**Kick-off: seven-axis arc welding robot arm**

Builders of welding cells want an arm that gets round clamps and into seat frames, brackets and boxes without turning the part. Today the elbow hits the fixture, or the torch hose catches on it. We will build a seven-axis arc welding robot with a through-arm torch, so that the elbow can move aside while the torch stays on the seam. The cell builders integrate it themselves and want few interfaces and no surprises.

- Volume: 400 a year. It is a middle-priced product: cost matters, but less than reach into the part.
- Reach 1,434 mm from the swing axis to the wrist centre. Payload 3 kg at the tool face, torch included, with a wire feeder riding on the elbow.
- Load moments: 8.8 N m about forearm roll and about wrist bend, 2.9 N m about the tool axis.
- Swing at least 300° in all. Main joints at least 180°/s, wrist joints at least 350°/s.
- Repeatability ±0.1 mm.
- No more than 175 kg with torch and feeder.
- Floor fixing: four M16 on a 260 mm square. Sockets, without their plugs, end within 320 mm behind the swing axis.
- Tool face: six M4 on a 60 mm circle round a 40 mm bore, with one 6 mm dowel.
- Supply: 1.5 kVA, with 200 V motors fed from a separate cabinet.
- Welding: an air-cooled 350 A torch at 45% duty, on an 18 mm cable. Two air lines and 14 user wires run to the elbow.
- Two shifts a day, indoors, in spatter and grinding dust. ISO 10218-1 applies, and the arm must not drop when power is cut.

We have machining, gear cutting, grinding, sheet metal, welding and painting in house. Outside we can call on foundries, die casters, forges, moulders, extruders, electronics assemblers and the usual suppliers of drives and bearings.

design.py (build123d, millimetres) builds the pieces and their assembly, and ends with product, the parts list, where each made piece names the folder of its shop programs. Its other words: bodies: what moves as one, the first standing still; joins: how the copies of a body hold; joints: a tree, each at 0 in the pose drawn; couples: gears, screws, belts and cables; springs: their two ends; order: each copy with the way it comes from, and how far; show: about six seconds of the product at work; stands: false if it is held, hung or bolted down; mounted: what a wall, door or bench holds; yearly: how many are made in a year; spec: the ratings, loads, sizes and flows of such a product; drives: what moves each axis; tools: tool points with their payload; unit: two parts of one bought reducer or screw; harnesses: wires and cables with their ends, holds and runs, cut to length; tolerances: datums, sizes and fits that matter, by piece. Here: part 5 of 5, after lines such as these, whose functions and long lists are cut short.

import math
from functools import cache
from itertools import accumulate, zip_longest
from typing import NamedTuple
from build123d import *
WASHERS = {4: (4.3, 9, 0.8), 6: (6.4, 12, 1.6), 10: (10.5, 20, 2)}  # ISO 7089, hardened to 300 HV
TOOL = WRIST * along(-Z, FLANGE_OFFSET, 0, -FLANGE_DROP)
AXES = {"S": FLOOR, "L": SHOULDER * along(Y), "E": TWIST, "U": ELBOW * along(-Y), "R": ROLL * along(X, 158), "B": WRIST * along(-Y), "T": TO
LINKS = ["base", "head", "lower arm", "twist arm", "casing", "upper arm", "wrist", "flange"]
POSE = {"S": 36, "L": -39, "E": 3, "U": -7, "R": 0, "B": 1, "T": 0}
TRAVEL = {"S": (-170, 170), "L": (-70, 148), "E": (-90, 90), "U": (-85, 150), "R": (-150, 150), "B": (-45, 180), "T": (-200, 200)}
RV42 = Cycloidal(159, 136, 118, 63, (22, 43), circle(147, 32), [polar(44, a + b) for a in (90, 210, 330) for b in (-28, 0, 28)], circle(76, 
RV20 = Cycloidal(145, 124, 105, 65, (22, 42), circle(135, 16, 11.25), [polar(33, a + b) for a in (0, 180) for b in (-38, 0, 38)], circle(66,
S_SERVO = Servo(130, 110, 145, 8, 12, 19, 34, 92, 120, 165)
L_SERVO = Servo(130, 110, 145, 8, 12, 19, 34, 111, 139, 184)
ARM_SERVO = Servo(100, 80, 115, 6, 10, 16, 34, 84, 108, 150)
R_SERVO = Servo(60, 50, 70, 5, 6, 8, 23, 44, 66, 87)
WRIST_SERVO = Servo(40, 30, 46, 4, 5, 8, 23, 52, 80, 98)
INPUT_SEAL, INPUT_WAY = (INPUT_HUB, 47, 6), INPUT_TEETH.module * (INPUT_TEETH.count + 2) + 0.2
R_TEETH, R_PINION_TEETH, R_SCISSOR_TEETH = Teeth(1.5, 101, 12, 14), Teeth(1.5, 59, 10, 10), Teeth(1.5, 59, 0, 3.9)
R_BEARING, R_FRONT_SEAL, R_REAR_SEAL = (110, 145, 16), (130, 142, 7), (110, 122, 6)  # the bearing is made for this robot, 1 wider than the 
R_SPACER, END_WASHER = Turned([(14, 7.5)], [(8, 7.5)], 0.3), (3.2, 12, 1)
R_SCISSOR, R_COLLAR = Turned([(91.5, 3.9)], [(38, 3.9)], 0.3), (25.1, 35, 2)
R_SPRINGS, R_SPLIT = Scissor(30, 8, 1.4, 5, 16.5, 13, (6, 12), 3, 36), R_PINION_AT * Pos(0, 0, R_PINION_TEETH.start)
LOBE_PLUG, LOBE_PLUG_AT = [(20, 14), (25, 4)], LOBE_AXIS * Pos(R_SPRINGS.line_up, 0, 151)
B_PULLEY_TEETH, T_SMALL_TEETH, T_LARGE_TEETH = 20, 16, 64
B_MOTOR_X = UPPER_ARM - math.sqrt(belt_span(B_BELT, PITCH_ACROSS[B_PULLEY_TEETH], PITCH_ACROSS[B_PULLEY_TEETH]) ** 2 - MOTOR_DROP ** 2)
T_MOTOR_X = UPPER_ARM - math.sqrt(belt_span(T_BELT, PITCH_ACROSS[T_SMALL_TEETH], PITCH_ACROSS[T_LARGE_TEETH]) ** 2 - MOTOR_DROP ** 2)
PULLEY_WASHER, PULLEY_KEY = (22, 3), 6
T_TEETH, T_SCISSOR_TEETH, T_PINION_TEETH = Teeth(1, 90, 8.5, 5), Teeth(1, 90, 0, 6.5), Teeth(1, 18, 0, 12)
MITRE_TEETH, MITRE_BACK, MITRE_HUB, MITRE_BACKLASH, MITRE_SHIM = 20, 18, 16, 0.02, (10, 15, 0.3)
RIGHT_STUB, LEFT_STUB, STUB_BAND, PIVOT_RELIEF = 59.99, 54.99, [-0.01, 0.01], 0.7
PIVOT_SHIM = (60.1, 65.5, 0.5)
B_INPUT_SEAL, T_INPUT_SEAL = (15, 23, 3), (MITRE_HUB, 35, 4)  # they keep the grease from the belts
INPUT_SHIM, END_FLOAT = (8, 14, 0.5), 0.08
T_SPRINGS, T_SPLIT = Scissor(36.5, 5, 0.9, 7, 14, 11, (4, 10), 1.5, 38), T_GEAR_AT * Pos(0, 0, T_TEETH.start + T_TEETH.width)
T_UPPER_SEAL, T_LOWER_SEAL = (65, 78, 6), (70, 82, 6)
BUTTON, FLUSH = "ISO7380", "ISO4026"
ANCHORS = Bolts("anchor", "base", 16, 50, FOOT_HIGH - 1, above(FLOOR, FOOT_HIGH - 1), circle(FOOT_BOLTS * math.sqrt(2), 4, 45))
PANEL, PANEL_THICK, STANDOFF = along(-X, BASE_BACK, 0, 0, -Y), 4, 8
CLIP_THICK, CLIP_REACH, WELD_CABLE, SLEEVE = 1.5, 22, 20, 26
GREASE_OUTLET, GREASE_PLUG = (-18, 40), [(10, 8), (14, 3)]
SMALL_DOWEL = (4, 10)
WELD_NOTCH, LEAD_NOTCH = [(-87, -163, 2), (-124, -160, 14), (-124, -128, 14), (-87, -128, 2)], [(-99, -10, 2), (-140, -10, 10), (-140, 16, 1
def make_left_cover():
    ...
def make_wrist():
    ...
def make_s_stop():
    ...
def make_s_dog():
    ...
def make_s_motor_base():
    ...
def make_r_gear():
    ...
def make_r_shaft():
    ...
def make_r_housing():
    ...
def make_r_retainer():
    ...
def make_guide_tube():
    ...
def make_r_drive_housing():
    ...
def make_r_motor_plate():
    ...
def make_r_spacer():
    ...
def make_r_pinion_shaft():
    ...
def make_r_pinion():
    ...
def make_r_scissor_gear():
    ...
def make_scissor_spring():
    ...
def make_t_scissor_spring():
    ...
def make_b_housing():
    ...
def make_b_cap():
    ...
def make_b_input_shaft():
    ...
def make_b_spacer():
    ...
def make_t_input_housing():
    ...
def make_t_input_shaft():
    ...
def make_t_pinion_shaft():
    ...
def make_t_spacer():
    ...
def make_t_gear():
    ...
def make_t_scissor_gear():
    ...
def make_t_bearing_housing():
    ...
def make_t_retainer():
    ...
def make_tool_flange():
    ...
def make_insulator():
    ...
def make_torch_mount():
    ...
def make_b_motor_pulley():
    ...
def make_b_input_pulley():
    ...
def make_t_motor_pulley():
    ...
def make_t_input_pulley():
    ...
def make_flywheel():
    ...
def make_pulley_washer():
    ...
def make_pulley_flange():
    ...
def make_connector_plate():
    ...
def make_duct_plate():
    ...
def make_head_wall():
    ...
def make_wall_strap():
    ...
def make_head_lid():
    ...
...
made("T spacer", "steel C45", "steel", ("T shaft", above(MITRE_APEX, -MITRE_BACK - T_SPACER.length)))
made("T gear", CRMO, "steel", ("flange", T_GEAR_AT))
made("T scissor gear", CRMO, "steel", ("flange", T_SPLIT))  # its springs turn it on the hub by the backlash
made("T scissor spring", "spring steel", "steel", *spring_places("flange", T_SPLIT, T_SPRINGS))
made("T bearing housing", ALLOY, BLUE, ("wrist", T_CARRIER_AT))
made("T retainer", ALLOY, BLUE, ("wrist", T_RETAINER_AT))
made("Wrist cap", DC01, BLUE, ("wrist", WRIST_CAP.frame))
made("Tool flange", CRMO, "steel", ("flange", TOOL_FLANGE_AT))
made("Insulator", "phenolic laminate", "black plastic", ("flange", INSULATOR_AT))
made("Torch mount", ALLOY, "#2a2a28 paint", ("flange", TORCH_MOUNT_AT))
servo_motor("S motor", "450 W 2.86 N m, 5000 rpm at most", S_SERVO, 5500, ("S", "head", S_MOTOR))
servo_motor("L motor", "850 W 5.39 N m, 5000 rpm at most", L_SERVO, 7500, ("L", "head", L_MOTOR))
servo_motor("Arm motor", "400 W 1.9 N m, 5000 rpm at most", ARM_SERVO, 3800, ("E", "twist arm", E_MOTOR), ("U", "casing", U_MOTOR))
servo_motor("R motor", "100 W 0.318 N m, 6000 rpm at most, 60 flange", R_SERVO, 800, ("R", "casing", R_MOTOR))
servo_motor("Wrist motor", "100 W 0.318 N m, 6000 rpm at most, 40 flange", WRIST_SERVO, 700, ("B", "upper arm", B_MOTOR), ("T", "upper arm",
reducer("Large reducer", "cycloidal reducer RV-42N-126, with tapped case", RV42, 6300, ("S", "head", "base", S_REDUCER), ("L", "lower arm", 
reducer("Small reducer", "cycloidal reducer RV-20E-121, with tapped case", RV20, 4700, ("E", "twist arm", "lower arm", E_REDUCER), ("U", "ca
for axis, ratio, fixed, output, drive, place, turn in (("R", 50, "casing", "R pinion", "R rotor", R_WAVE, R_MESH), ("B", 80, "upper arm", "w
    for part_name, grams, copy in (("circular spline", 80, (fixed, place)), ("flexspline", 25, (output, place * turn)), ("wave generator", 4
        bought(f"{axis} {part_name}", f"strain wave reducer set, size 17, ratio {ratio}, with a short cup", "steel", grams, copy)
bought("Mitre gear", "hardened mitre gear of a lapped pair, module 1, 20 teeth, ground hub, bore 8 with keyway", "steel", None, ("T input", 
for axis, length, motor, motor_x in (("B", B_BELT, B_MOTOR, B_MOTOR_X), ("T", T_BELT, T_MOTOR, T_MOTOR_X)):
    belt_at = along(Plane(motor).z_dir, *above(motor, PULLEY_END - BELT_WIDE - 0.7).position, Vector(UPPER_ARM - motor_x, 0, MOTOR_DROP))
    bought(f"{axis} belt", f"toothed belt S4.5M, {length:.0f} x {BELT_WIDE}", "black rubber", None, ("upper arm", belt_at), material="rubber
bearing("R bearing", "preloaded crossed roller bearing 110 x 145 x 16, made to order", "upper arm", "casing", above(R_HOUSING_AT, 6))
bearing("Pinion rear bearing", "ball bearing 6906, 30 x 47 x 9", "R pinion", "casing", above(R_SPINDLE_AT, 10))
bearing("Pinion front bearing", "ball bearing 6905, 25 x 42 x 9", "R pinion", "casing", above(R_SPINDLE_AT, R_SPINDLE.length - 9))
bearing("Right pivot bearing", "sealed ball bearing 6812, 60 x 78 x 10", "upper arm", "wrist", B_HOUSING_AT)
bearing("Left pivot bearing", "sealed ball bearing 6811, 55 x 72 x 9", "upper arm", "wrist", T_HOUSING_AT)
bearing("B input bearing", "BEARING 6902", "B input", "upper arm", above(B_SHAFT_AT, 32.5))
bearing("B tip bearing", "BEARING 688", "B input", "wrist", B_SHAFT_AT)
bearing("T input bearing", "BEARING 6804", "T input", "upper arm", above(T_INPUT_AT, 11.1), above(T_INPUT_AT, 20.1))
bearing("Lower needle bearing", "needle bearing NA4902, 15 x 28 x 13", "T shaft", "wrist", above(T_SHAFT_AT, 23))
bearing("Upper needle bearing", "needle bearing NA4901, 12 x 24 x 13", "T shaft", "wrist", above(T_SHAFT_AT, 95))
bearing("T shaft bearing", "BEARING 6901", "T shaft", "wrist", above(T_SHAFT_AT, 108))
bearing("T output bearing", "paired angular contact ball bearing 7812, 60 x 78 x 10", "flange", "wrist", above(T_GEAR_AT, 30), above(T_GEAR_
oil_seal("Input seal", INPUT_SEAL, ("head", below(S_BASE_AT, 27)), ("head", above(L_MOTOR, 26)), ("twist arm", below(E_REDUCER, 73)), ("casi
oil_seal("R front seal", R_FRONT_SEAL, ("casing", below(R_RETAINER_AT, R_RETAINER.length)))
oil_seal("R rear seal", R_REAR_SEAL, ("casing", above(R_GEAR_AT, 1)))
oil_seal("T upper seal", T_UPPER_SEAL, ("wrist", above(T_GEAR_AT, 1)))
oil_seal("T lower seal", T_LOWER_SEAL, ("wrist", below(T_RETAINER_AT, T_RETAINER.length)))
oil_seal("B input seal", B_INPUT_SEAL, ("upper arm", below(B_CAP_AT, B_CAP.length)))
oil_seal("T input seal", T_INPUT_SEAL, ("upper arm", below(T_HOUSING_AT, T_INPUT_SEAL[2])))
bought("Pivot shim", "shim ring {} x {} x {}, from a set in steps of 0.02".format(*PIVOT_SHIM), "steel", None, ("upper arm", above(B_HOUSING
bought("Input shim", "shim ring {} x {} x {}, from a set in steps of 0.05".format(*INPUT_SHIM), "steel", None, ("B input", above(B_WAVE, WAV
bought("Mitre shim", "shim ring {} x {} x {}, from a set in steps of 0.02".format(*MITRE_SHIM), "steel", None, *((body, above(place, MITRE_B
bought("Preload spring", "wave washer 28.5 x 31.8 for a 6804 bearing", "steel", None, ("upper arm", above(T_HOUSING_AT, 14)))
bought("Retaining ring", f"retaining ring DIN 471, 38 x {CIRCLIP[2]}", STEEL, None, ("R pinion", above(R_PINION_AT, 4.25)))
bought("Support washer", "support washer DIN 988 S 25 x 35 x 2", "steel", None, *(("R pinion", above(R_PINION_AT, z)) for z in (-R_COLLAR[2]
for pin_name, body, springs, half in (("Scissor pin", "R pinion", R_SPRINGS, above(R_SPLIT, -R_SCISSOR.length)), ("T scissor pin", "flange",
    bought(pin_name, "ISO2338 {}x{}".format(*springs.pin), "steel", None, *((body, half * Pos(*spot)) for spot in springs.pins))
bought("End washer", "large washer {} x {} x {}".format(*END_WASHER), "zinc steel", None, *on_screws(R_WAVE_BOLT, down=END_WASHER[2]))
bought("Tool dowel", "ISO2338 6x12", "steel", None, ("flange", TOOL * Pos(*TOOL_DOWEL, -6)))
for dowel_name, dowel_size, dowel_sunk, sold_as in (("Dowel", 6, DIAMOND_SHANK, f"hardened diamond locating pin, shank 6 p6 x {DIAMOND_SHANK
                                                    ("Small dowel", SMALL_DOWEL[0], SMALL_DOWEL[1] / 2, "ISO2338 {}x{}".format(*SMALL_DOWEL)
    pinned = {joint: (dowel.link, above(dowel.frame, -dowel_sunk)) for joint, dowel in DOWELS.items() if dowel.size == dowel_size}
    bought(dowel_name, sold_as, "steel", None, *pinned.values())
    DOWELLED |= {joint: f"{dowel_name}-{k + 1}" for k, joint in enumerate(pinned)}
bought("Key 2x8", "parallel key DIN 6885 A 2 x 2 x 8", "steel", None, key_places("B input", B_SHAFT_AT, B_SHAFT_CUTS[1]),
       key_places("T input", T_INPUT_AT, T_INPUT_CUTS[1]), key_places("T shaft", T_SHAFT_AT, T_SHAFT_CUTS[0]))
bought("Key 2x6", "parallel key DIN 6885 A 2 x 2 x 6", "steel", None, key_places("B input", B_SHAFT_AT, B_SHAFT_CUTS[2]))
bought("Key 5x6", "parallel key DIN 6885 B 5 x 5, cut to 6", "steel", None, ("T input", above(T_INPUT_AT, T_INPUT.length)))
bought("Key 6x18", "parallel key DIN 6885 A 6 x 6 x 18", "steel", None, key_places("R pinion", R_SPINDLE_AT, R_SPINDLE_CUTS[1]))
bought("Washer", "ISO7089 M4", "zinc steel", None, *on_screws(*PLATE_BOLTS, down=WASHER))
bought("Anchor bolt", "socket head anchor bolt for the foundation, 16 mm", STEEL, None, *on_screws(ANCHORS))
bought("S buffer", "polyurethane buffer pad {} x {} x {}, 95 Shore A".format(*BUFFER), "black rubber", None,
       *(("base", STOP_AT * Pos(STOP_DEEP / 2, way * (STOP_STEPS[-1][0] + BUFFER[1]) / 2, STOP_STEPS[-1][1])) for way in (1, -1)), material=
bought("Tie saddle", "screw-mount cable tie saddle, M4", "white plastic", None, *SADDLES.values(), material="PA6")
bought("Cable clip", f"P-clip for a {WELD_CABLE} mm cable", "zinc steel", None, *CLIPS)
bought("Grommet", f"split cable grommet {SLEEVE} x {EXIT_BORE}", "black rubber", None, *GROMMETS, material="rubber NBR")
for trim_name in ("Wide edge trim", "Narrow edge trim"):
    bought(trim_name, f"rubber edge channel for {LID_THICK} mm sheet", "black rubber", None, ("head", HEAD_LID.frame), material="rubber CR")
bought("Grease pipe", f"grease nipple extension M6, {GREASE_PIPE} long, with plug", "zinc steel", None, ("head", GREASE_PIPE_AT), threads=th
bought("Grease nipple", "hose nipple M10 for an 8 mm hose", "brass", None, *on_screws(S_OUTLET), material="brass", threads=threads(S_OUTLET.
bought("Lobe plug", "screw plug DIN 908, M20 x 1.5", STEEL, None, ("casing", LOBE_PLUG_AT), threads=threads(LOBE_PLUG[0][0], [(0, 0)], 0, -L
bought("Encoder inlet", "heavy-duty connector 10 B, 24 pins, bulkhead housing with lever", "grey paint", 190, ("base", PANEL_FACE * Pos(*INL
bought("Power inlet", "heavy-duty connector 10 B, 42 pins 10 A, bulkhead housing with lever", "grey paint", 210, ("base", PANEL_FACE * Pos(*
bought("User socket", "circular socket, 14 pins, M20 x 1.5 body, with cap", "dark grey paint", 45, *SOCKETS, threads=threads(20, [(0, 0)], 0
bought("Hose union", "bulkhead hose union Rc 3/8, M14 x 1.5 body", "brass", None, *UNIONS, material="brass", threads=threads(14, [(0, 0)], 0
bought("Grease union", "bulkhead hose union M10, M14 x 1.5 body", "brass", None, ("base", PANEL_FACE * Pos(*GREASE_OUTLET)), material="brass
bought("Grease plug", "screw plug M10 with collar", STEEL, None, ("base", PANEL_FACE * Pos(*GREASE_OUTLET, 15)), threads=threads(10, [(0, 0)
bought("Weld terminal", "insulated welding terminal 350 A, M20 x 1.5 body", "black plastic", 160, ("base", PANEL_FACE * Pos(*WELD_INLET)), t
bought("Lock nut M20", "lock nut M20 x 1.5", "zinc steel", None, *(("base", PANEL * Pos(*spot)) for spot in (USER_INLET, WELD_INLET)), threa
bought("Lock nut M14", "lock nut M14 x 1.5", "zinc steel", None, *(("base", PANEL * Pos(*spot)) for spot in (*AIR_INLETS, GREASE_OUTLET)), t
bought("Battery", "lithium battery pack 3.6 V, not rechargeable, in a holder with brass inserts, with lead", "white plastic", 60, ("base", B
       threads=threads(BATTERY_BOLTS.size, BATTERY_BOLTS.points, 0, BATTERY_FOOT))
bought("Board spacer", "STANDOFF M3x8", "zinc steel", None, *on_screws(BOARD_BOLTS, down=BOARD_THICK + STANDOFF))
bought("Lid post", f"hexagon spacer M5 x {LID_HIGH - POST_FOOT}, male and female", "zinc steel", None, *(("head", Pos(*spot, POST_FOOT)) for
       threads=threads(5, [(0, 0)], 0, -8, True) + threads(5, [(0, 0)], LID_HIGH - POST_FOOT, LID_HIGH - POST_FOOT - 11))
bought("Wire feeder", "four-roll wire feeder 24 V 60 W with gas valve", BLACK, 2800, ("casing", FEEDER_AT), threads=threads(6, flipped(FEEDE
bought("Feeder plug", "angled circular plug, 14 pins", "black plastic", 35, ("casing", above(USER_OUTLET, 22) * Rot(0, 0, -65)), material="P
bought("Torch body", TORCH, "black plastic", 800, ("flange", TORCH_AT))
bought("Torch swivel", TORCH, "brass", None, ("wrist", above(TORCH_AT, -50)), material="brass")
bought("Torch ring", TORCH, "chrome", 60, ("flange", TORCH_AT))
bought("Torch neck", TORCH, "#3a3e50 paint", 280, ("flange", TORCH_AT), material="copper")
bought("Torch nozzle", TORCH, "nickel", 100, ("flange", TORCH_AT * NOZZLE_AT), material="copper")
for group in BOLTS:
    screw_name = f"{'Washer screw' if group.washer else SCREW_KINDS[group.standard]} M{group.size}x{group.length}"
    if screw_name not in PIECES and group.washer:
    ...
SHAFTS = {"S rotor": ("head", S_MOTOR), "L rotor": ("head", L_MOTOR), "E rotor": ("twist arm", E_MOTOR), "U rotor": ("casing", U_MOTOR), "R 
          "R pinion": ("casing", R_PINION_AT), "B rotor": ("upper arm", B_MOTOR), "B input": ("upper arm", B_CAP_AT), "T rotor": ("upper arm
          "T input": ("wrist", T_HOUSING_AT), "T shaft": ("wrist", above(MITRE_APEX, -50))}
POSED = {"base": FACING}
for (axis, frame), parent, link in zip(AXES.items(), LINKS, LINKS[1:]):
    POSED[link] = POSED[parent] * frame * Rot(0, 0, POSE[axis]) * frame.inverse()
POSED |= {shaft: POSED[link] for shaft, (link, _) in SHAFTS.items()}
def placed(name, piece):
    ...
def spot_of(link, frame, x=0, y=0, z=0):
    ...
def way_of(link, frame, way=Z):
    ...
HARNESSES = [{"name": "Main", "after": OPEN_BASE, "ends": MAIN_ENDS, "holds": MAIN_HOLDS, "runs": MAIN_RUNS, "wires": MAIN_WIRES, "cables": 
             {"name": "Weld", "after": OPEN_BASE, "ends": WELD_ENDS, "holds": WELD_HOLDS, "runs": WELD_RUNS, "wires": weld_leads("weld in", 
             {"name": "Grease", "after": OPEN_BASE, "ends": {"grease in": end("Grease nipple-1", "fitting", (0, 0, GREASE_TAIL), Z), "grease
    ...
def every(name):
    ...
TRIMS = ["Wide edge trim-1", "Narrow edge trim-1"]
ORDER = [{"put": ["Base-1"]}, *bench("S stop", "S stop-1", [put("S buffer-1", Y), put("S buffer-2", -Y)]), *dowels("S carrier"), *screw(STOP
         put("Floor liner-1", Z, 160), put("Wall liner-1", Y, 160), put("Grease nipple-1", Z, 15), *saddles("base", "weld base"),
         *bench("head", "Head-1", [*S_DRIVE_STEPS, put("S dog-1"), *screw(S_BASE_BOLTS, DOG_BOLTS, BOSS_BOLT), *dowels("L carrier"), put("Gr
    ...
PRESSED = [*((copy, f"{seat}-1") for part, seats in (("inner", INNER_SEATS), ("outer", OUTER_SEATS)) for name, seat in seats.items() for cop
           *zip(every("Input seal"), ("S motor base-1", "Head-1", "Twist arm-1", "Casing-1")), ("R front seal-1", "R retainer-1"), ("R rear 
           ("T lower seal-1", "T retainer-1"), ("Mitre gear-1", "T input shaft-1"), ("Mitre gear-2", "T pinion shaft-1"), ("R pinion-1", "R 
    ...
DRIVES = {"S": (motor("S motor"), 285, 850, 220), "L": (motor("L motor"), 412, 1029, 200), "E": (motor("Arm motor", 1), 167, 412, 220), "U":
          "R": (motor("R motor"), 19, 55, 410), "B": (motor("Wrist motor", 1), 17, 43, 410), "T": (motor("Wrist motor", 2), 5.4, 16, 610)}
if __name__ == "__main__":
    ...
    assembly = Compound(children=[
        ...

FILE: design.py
        *placed("Left cover", make_left_cover()),  # Left cover
        *placed("Wrist", make_wrist()),  # Wrist
        *placed("S stop", make_s_stop()),  # S stop
        *placed("S dog", make_s_dog()),  # S dog
        *placed("S motor base", make_s_motor_base()),  # S motor base
        *placed("Connector plate", make_connector_plate()),  # Connector plate
        *placed("Duct plate", make_duct_plate()),  # Duct plate
        *placed("Head wall", make_head_wall()),  # Head wall
        *placed("Wall strap", make_wall_strap()),  # Wall strap
        *placed("Head lid", make_head_lid()),  # Head lid
        *placed("Cable hood", make_cable_hood()),  # Cable hood
        *placed("Hood end", make_hood_end()),  # Hood end
        *placed("Lower cover", make_lower_cover()),  # Lower cover
        *placed("Twist cover", make_twist_cover()),  # Twist cover
        *placed("Back cover", make_back_cover()),  # Back cover
        *placed("Side box", make_side_box()),  # Side box
        *placed("Feeder bracket", make_feeder_bracket()),  # Feeder bracket
        *placed("Battery board", make_battery_board()),  # Battery board
        *placed("Floor liner", make_floor_liner()),  # Floor liner
        *placed("Wall liner", make_wall_liner()),  # Wall liner
        *placed("R gear", make_r_gear()),  # R gear
        *placed("R shaft", make_r_shaft()),  # R shaft
        *placed("R housing", make_r_housing()),  # R housing
        *placed("R retainer", make_r_retainer()),  # R retainer
        *placed("Guide tube", make_guide_tube()),  # Guide tube
        *placed("R drive housing", make_r_drive_housing()),  # R drive housing
        *placed("R motor plate", make_r_motor_plate()),  # R motor plate
        *placed("R spacer", make_r_spacer()),  # R spacer
        *placed("R pinion shaft", make_r_pinion_shaft()),  # R pinion shaft
        *placed("R pinion", make_r_pinion()),  # R pinion
        *placed("R scissor gear", make_r_scissor_gear()),  # R scissor gear
        *placed("Scissor spring", make_scissor_spring()),  # Scissor spring
        *placed("Motor plate", make_motor_plate()),  # Motor plate
        *placed("Belt guard", make_belt_guard()),  # Belt guard
        *placed("B motor pulley", make_b_motor_pulley()),  # B motor pulley
        *placed("T motor pulley", make_t_motor_pulley()),  # T motor pulley
        *placed("B input pulley", make_b_input_pulley()),  # B input pulley
        *placed("T input pulley", make_t_input_pulley()),  # T input pulley
        *placed("Flywheel", make_flywheel()),  # Flywheel
        *placed("Pulley flange", make_pulley_flange()),  # Pulley flange
        *placed("Pulley washer", make_pulley_washer()),  # Pulley washer
        *placed("B housing", make_b_housing()),  # B housing
        *placed("B cap", make_b_cap()),  # B cap
        *placed("B input shaft", make_b_input_shaft()),  # B input shaft
        *placed("B spacer", make_b_spacer()),  # B spacer
        *placed("T input housing", make_t_input_housing()),  # T input housing
        *placed("T input shaft", make_t_input_shaft()),  # T input shaft
        *placed("T pinion shaft", make_t_pinion_shaft()),  # T pinion shaft
        *placed("T spacer", make_t_spacer()),  # T spacer
        *placed("T gear", make_t_gear()),  # T gear
        *placed("T scissor gear", make_t_scissor_gear()),  # T scissor gear
        *placed("T scissor spring", make_t_scissor_spring()),  # T scissor spring
        *placed("T bearing housing", make_t_bearing_housing()),  # T bearing housing
        *placed("T retainer", make_t_retainer()),  # T retainer
        *placed("Wrist cap", make_wrist_cap()),  # Wrist cap
        *placed("Tool flange", make_tool_flange()),  # Tool flange
        *placed("Insulator", make_insulator()),  # Insulator
        *placed("Torch mount", make_torch_mount()),  # Torch mount
        *placed("S motor stator", make_stator(S_SERVO)),  # S motor stator
        *placed("S motor rotor", make_rotor(S_SERVO)),  # S motor rotor
        *placed("S motor brake", make_brake(S_SERVO)),  # S motor brake
        *placed("S motor encoder", make_encoder(S_SERVO)),  # S motor encoder
        *placed("L motor stator", make_stator(L_SERVO)),  # L motor stator
        *placed("L motor rotor", make_rotor(L_SERVO)),  # L motor rotor
        *placed("L motor brake", make_brake(L_SERVO)),  # L motor brake
        *placed("L motor encoder", make_encoder(L_SERVO)),  # L motor encoder
        *placed("Arm motor stator", make_stator(ARM_SERVO)),  # Arm motor stator
        *placed("Arm motor rotor", make_rotor(ARM_SERVO)),  # Arm motor rotor
        *placed("Arm motor brake", make_brake(ARM_SERVO)),  # Arm motor brake
        *placed("Arm motor encoder", make_encoder(ARM_SERVO)),  # Arm motor encoder
        *placed("R motor stator", make_stator(R_SERVO)),  # R motor stator
        *placed("R motor rotor", make_rotor(R_SERVO)),  # R motor rotor
        *placed("R motor brake", make_brake(R_SERVO)),  # R motor brake
        *placed("R motor encoder", make_encoder(R_SERVO)),  # R motor encoder
        *placed("Wrist motor stator", make_stator(WRIST_SERVO)),  # Wrist motor stator
        *placed("Wrist motor rotor", make_rotor(WRIST_SERVO)),  # Wrist motor rotor
        *placed("Wrist motor brake", make_brake(WRIST_SERVO)),  # Wrist motor brake
        *placed("Wrist motor encoder", make_encoder(WRIST_SERVO)),  # Wrist motor encoder
        *placed("Large reducer case", make_reducer_case(RV42)),  # Large reducer case
        *placed("Large reducer carrier", make_reducer_carrier(RV42)),  # Large reducer carrier
        *placed("Large reducer input gear", make_input_gear(S_SERVO)),  # Large reducer input gear
        *placed("Large reducer O-ring", make_o_ring(RV42)),  # Large reducer O-ring
        *placed("Small reducer case", make_reducer_case(RV20)),  # Small reducer case
        *placed("Small reducer carrier", make_reducer_carrier(RV20)),  # Small reducer carrier
        *placed("Small reducer input gear", make_input_gear(ARM_SERVO)),  # Small reducer input gear
        *placed("Small reducer O-ring", make_o_ring(RV20)),  # Small reducer O-ring
        *placed("R circular spline", make_circular_spline()),  # R circular spline
        *placed("R flexspline", make_flexspline()),  # R flexspline
        *placed("R wave generator", make_wave_generator()),  # R wave generator
        *placed("B circular spline", make_circular_spline()),  # B circular spline
        *placed("B flexspline", make_flexspline()),  # B flexspline
        *placed("B wave generator", make_wave_generator()),  # B wave generator
        *placed("Mitre gear", make_mitre_gear()),  # Mitre gear
        *placed("B belt", make_belt(B_MOTOR_X, B_PULLEY_TEETH, B_PULLEY_TEETH)),  # B belt
        *placed("T belt", make_belt(T_MOTOR_X, T_SMALL_TEETH, T_LARGE_TEETH)),  # T belt
        *placed("R bearing inner ring", make_inner_ring(*R_BEARING)),  # R bearing inner ring
        *placed("R bearing outer ring", make_outer_ring(*R_BEARING)),  # R bearing outer ring
        *placed("Pinion rear bearing inner ring", make_inner_ring(30, 47, 9)),  # Pinion rear bearing inner ring
        *placed("Pinion rear bearing outer ring", make_outer_ring(30, 47, 9)),  # Pinion rear bearing outer ring
        *placed("Pinion front bearing inner ring", make_inner_ring(25, 42, 9)),  # Pinion front bearing inner ring
        *placed("Pinion front bearing outer ring", make_outer_ring(25, 42, 9)),  # Pinion front bearing outer ring
        *placed("Right pivot bearing inner ring", make_inner_ring(60, 78, 10)),  # Right pivot bearing inner ring
        *placed("Right pivot bearing outer ring", make_outer_ring(60, 78, 10)),  # Right pivot bearing outer ring
        *placed("Left pivot bearing inner ring", make_inner_ring(55, 72, 9)),  # Left pivot bearing inner ring
        *placed("Left pivot bearing outer ring", make_outer_ring(55, 72, 9)),  # Left pivot bearing outer ring
        *placed("B input bearing inner ring", make_inner_ring(15, 28, 7)),  # B input bearing inner ring
        *placed("B input bearing outer ring", make_outer_ring(15, 28, 7)),  # B input bearing outer ring
        *placed("B tip bearing inner ring", make_inner_ring(8, 16, 5)),  # B tip bearing inner ring
        *placed("B tip bearing outer ring", make_outer_ring(8, 16, 5)),  # B tip bearing outer ring
        *placed("T input bearing inner ring", make_inner_ring(20, 32, 7)),  # T input bearing inner ring
        *placed("T input bearing outer ring", make_outer_ring(20, 32, 7)),  # T input bearing outer ring
        *placed("Lower needle bearing inner ring", make_inner_ring(15, 28, 13)),  # Lower needle bearing inner ring
        *placed("Lower needle bearing outer ring", make_outer_ring(15, 28, 13)),  # Lower needle bearing outer ring
        *placed("Upper needle bearing inner ring", make_inner_ring(12, 24, 13)),  # Upper needle bearing inner ring
        *placed("Upper needle bearing outer ring", make_outer_ring(12, 24, 13)),  # Upper needle bearing outer ring
        *placed("T shaft bearing inner ring", make_inner_ring(12, 24, 6)),  # T shaft bearing inner ring
        *placed("T shaft bearing outer ring", make_outer_ring(12, 24, 6)),  # T shaft bearing outer ring
        *placed("T output bearing inner ring", make_inner_ring(60, 78, 10)),  # T output bearing inner ring
        *placed("T output bearing outer ring", make_outer_ring(60, 78, 10)),  # T output bearing outer ring
        *placed("Input seal", make_oil_seal(*INPUT_SEAL)),  # Input seal
        *placed("R front seal", make_oil_seal(*R_FRONT_SEAL)),  # R front seal
        *placed("R rear seal", make_oil_seal(*R_REAR_SEAL)),  # R rear seal
        *placed("T upper seal", make_oil_seal(*T_UPPER_SEAL)),  # T upper seal
        *placed("T lower seal", make_oil_seal(*T_LOWER_SEAL)),  # T lower seal
        *placed("B input seal", make_oil_seal(*B_INPUT_SEAL)),  # B input seal
        *placed("T input seal", make_oil_seal(*T_INPUT_SEAL)),  # T input seal
        *placed("Pivot shim", make_ring(*PIVOT_SHIM)),  # Pivot shim
        *placed("Input shim", make_ring(*INPUT_SHIM)),  # Input shim
        *placed("Mitre shim", make_ring(*MITRE_SHIM)),  # Mitre shim
        *placed("Preload spring", make_ring(28.5, 31.8, 0.5)),  # Preload spring
        *placed("Retaining ring", make_retaining_ring()),  # Retaining ring
        *placed("Support washer", make_ring(*R_COLLAR)),  # Support washer
        *placed("Scissor pin", make_dowel(*R_SPRINGS.pin)),  # Scissor pin
        *placed("T scissor pin", make_dowel(*T_SPRINGS.pin)),  # T scissor pin
        *placed("End washer", make_ring(*END_WASHER)),  # End washer
        *placed("Tool dowel", make_dowel(6, 12)),  # Tool dowel
        *placed("Dowel", make_diamond_pin(6)),  # Dowel
        *placed("Small dowel", make_dowel(*SMALL_DOWEL)),  # Small dowel
        *placed("Key 2x8", make_key(8, 8)),  # Key 2x8
        *placed("Key 2x6", make_key(8, 6)),  # Key 2x6
        *placed("Key 5x6", make_square_key(14, PULLEY_KEY)),  # Key 5x6
        *placed("Key 6x18", make_key(25, 18)),  # Key 6x18
        *placed("Washer", make_ring(*WASHERS[4])),  # Washer
        *placed("Anchor bolt", make_screw(ANCHORS.standard, ANCHORS.size, ANCHORS.grip)),  # Anchor bolt
        *placed("S buffer", make_buffer()),  # S buffer
        *placed("Tie saddle", make_tie_saddle()),  # Tie saddle
        *placed("Cable clip", make_cable_clip(WELD_CABLE)),  # Cable clip
        *placed("Grommet", make_grommet(SLEEVE)),  # Grommet
        *placed("Wide edge trim", make_edge_trim(WELD_NOTCH)),  # Wide edge trim
        *placed("Narrow edge trim", make_edge_trim(LEAD_NOTCH)),  # Narrow edge trim
        *placed("Grease pipe", make_grease_pipe()),  # Grease pipe
        *placed("Grease nipple", make_grease_nipple()),  # Grease nipple
        *placed("Grease union", make_bulkhead(14, 19, 15, 10)),  # Grease union
        *placed("Grease plug", make_screw_plug(*GREASE_PLUG)),  # Grease plug
        *placed("Lobe plug", make_screw_plug(*LOBE_PLUG)),  # Lobe plug
        *placed("Encoder inlet", make_inlet()),  # Encoder inlet
        *placed("Power inlet", make_inlet()),  # Power inlet
        *placed("User socket", make_bulkhead(20, 24, 22, 18)),  # User socket
        *placed("Hose union", make_bulkhead(14, 22, 15, 16.7)),  # Hose union
        *placed("Weld terminal", make_weld_terminal()),  # Weld terminal
        *placed("Lock nut M20", make_lock_nut(20, 26)),  # Lock nut M20
        *placed("Lock nut M14", make_lock_nut(14, 19)),  # Lock nut M14
        *placed("Battery", make_battery()),  # Battery
        *placed("Board spacer", make_ring(3, 4.2, STANDOFF)),  # Board spacer
        *placed("Lid post", make_lid_post()),  # Lid post
        *placed("Wire feeder", make_wire_feeder()),  # Wire feeder
        *placed("Feeder plug", make_feeder_plug()),  # Feeder plug
        *placed("Torch body", make_torch_body()),  # Torch body
        *placed("Torch swivel", make_torch_swivel()),  # Torch swivel
        *placed("Torch ring", make_torch_ring()),  # Torch ring
        *placed("Torch neck", make_torch_neck()),  # Torch neck

        *placed("Torch nozzle", make_torch_nozzle()),  # Torch nozzle
        *placed("Screw M5x12", make_screw("ISO4762", 5, 12)),  # Screw M5x12
        *placed("Screw M12x30", make_screw("ISO4762", 12, 30)),  # Screw M12x30
        *placed("Button screw M8x16", make_screw(BUTTON, 8, 16)),  # Button screw M8x16
        *placed("Screw M10x40", make_screw("ISO4762", 10, 40)),  # Screw M10x40
        *placed("Screw M6x40", make_screw("ISO4762", 6, 40)),  # Screw M6x40
        *placed("Screw M8x25", make_screw("ISO4762", 8, 25)),  # Screw M8x25
        *placed("Screw M8x20", make_screw("ISO4762", 8, 20)),  # Screw M8x20
        *placed("Screw M6x12", make_screw("ISO4762", 6, 12)),  # Screw M6x12
        *placed("Screw M6x20", make_screw("ISO4762", 6, 20)),  # Screw M6x20
        *placed("Screw M4x40", make_screw("ISO4762", 4, 40)),  # Screw M4x40
        *placed("Screw M6x10", make_screw("ISO4762", 6, 10)),  # Screw M6x10
        *placed("Screw M6x25", make_screw("ISO4762", 6, 25)),  # Screw M6x25
        *placed("Screw M5x16", make_screw("ISO4762", 5, 16)),  # Screw M5x16
        *placed("Screw M6x55", make_screw("ISO4762", 6, 55)),  # Screw M6x55
        *placed("Screw M5x20", make_screw("ISO4762", 5, 20)),  # Screw M5x20
        *placed("Screw M4x12", make_screw("ISO4762", 4, 12)),  # Screw M4x12
        *placed("Screw M3x16", make_screw("ISO4762", 3, 16)),  # Screw M3x16
        *placed("Screw M5x8", make_screw("ISO4762", 5, 8)),  # Screw M5x8
        *placed("Button screw M3x8", make_screw(BUTTON, 3, 8)),  # Button screw M3x8
        *placed("Screw M5x10", make_screw("ISO4762", 5, 10)),  # Screw M5x10
        *placed("Screw M6x16", make_screw("ISO4762", 6, 16)),  # Screw M6x16
        *placed("Screw M4x8", make_screw("ISO4762", 4, 8)),  # Screw M4x8
        *placed("Screw M3x20", make_screw("ISO4762", 3, 20)),  # Screw M3x20
        *placed("Button screw M4x10", make_screw(BUTTON, 4, 10)),  # Button screw M4x10
        *placed("Button screw M4x8", make_screw(BUTTON, 4, 8)),  # Button screw M4x8
        *placed("Screw M4x16", make_screw("ISO4762", 4, 16)),  # Screw M4x16
        *placed("Screw M3x12", make_screw("ISO4762", 3, 12)),  # Screw M3x12
        *placed("Screw M4x20", make_screw("ISO4762", 4, 20)),  # Screw M4x20
        *placed("Screw M3x6", make_screw("ISO4762", 3, 6)),  # Screw M3x6
        *placed("Set screw M6x8", make_screw(FLUSH, 6, 8)),  # Set screw M6x8
        *placed("Screw M8x8", make_screw("ISO4762", 8, 8)),  # Screw M8x8
        *placed("Set screw M4x5", make_screw(FLUSH, 4, 5)),  # Set screw M4x5
        *placed("Button screw M4x5", make_screw(BUTTON, 4, 5)),  # Button screw M4x5
        *placed("Button screw M5x6", make_screw(BUTTON, 5, 6)),  # Button screw M5x6
        *placed("Washer screw M6x40", make_washer_screw(6, 40)),  # Washer screw M6x40
        *placed("Washer screw M6x50", make_washer_screw(6, 50)),  # Washer screw M6x50
        *placed("Washer screw M10x16", make_washer_screw(10, 16)),  # Washer screw M10x16
        *placed("Washer screw M10x30", make_washer_screw(10, 30)),  # Washer screw M10x30
        *placed("Washer screw M10x35", make_washer_screw(10, 35)),  # Washer screw M10x35
        *placed("Washer screw M10x50", make_washer_screw(10, 50)),  # Washer screw M10x50
    ])

product = {
    "name": "Seven-axis arc welding robot",
    "yearly": 400,
    "pieces": PIECES,
    "bodies": {body: [f"{name}-{k + 1}" for name, copies in COPIES.items() for k, copy in enumerate(copies) if copy[0] == body] for body in POSED},
    "joins": [*([*pair, "press"] for pair in PRESSED), *([name, "Head lid-1", "weld"] for name in ("Head wall-1", "Cable hood-1", "Hood end-1")), ["Retaining ring-1", "R pinion-1", "snap"],
              ["Guide tube-1", "Upper arm-1", "glue"], *([trim, "Head lid-1", "glue"] for trim in TRIMS), *([buffer, "S stop-1", "glue"] for buffer in every("S buffer")),
              ["Floor liner-1", "Base-1", "glue"], ["Wall liner-1", "Base-1", "glue"]],
    "joints": [*({"name": axis, "type": "hinge", "on": parent, "moves": link, "at": spot_of(parent, frame), "axis": way_of(parent, frame), "range": [end - POSE[axis] for end in TRAVEL[axis]]}
                 for (axis, frame), parent, link in zip(AXES.items(), LINKS, LINKS[1:])),
               *({"name": shaft, "type": "hinge", "on": link, "moves": shaft, "at": spot_of(link, frame), "axis": way_of(link, frame)} for shaft, (link, frame) in SHAFTS.items())],
    "couples": [{"follows": "S rotor", "drive": "S", "ratio": 126, "between": ["Large reducer input gear-1", "Large reducer carrier-1"], "unit": True},
                {"follows": "L rotor", "drive": "L", "ratio": 125, "between": ["Large reducer input gear-2", "Large reducer case-2"], "unit": True},
                {"follows": "E rotor", "drive": "E", "ratio": 121, "between": ["Small reducer input gear-1", "Small reducer carrier-1"], "unit": True},
                {"follows": "U rotor", "drive": "U", "ratio": -121, "between": ["Small reducer input gear-2", "Small reducer carrier-2"], "unit": True},
                {"follows": "R pinion", "drive": "R", "ratio": -R_TEETH.count / R_PINION_TEETH.count, "between": ["R pinion-1", "R gear-1"]},
                {"follows": "R rotor", "drive": "R pinion", "ratio": -50, "between": ["R wave generator-1", "R flexspline-1"], "unit": True},
                {"follows": "B input", "drive": "B", "ratio": -80, "between": ["B wave generator-1", "B flexspline-1"], "unit": True},
                {"follows": "B rotor", "drive": "B input", "between": ["B motor pulley-1", "B input pulley-1"], "belt": "B belt-1"},
                {"follows": "T shaft", "drive": "T", "ratio": T_TEETH.count / T_PINION_TEETH.count, "between": ["T pinion shaft-1", "T gear-1"]},
                {"follows": "T input", "drive": "T shaft", "ratio": 1, "between": ["Mitre gear-1", "Mitre gear-2"]},
                {"follows": "T rotor", "drive": "T input", "between": ["T motor pulley-1", "T input pulley-1"], "belt": "T belt-1"}],  # the T motor also turns 4 to 1 with B
    "springs": [{"copy": f"{name}-{k + 1}", "from": [body, spot_of(body, place)], "to": [body, spot_of(body, place, z=springs.fitted)]}
                for name, springs in (("Scissor spring", R_SPRINGS), ("T scissor spring", T_SPRINGS)) for k, (body, place) in enumerate(COPIES[name])],
    "drives": [{"joint": axis, "by": parts[:2], "rated": rated, "peak": peak, "speed": speed, "brake": True, **({"with": "B"} if axis == "T" else {})} for axis, (parts, rated, peak, speed) in DRIVES.items()],
    "tools": [{"on": "Tool flange-1", "at": spot_of("flange", TOOL), "payload_kg": 3}],
    "tolerances": {name: {"features": [{"at": [stub / 2, 0, 5], "size": STUB_BAND, "ra": 0.8}]} for name, stub in (("B housing", RIGHT_STUB), ("T input housing", LEFT_STUB))},
    "harnesses": HARNESSES,
    "order": ORDER,
    "show": [{"move": {"S": -50, "L": 62, "U": -8, "B": 50}, "seconds": 1.6},
             {"move": {"S": -85, "L": 66, "E": 50, "U": -4, "R": -45, "B": 40, "T": 80}, "seconds": 1.6},
             {"move": {"S": 10, "L": 66, "E": -52, "U": -4, "R": 45, "B": 40, "T": -130}, "seconds": 2.4, "steady": True},
             {"move": dict.fromkeys(AXES, 0), "seconds": 1.4}],
    "stands": False,
    "mounted": ["Base-1", *every("Anchor bolt")],
    "spec": {"grams": 157000, "volts": 200, "watts": 1500, "mates": [["Base-1", "holes 260"], ["Tool flange-1", "PCD 60"]],
             "loads": [{"joint": "R", "newton_metres": 8.8}, {"joint": "B", "newton_metres": 8.8}, {"joint": "T", "newton_metres": 2.9}]},
}
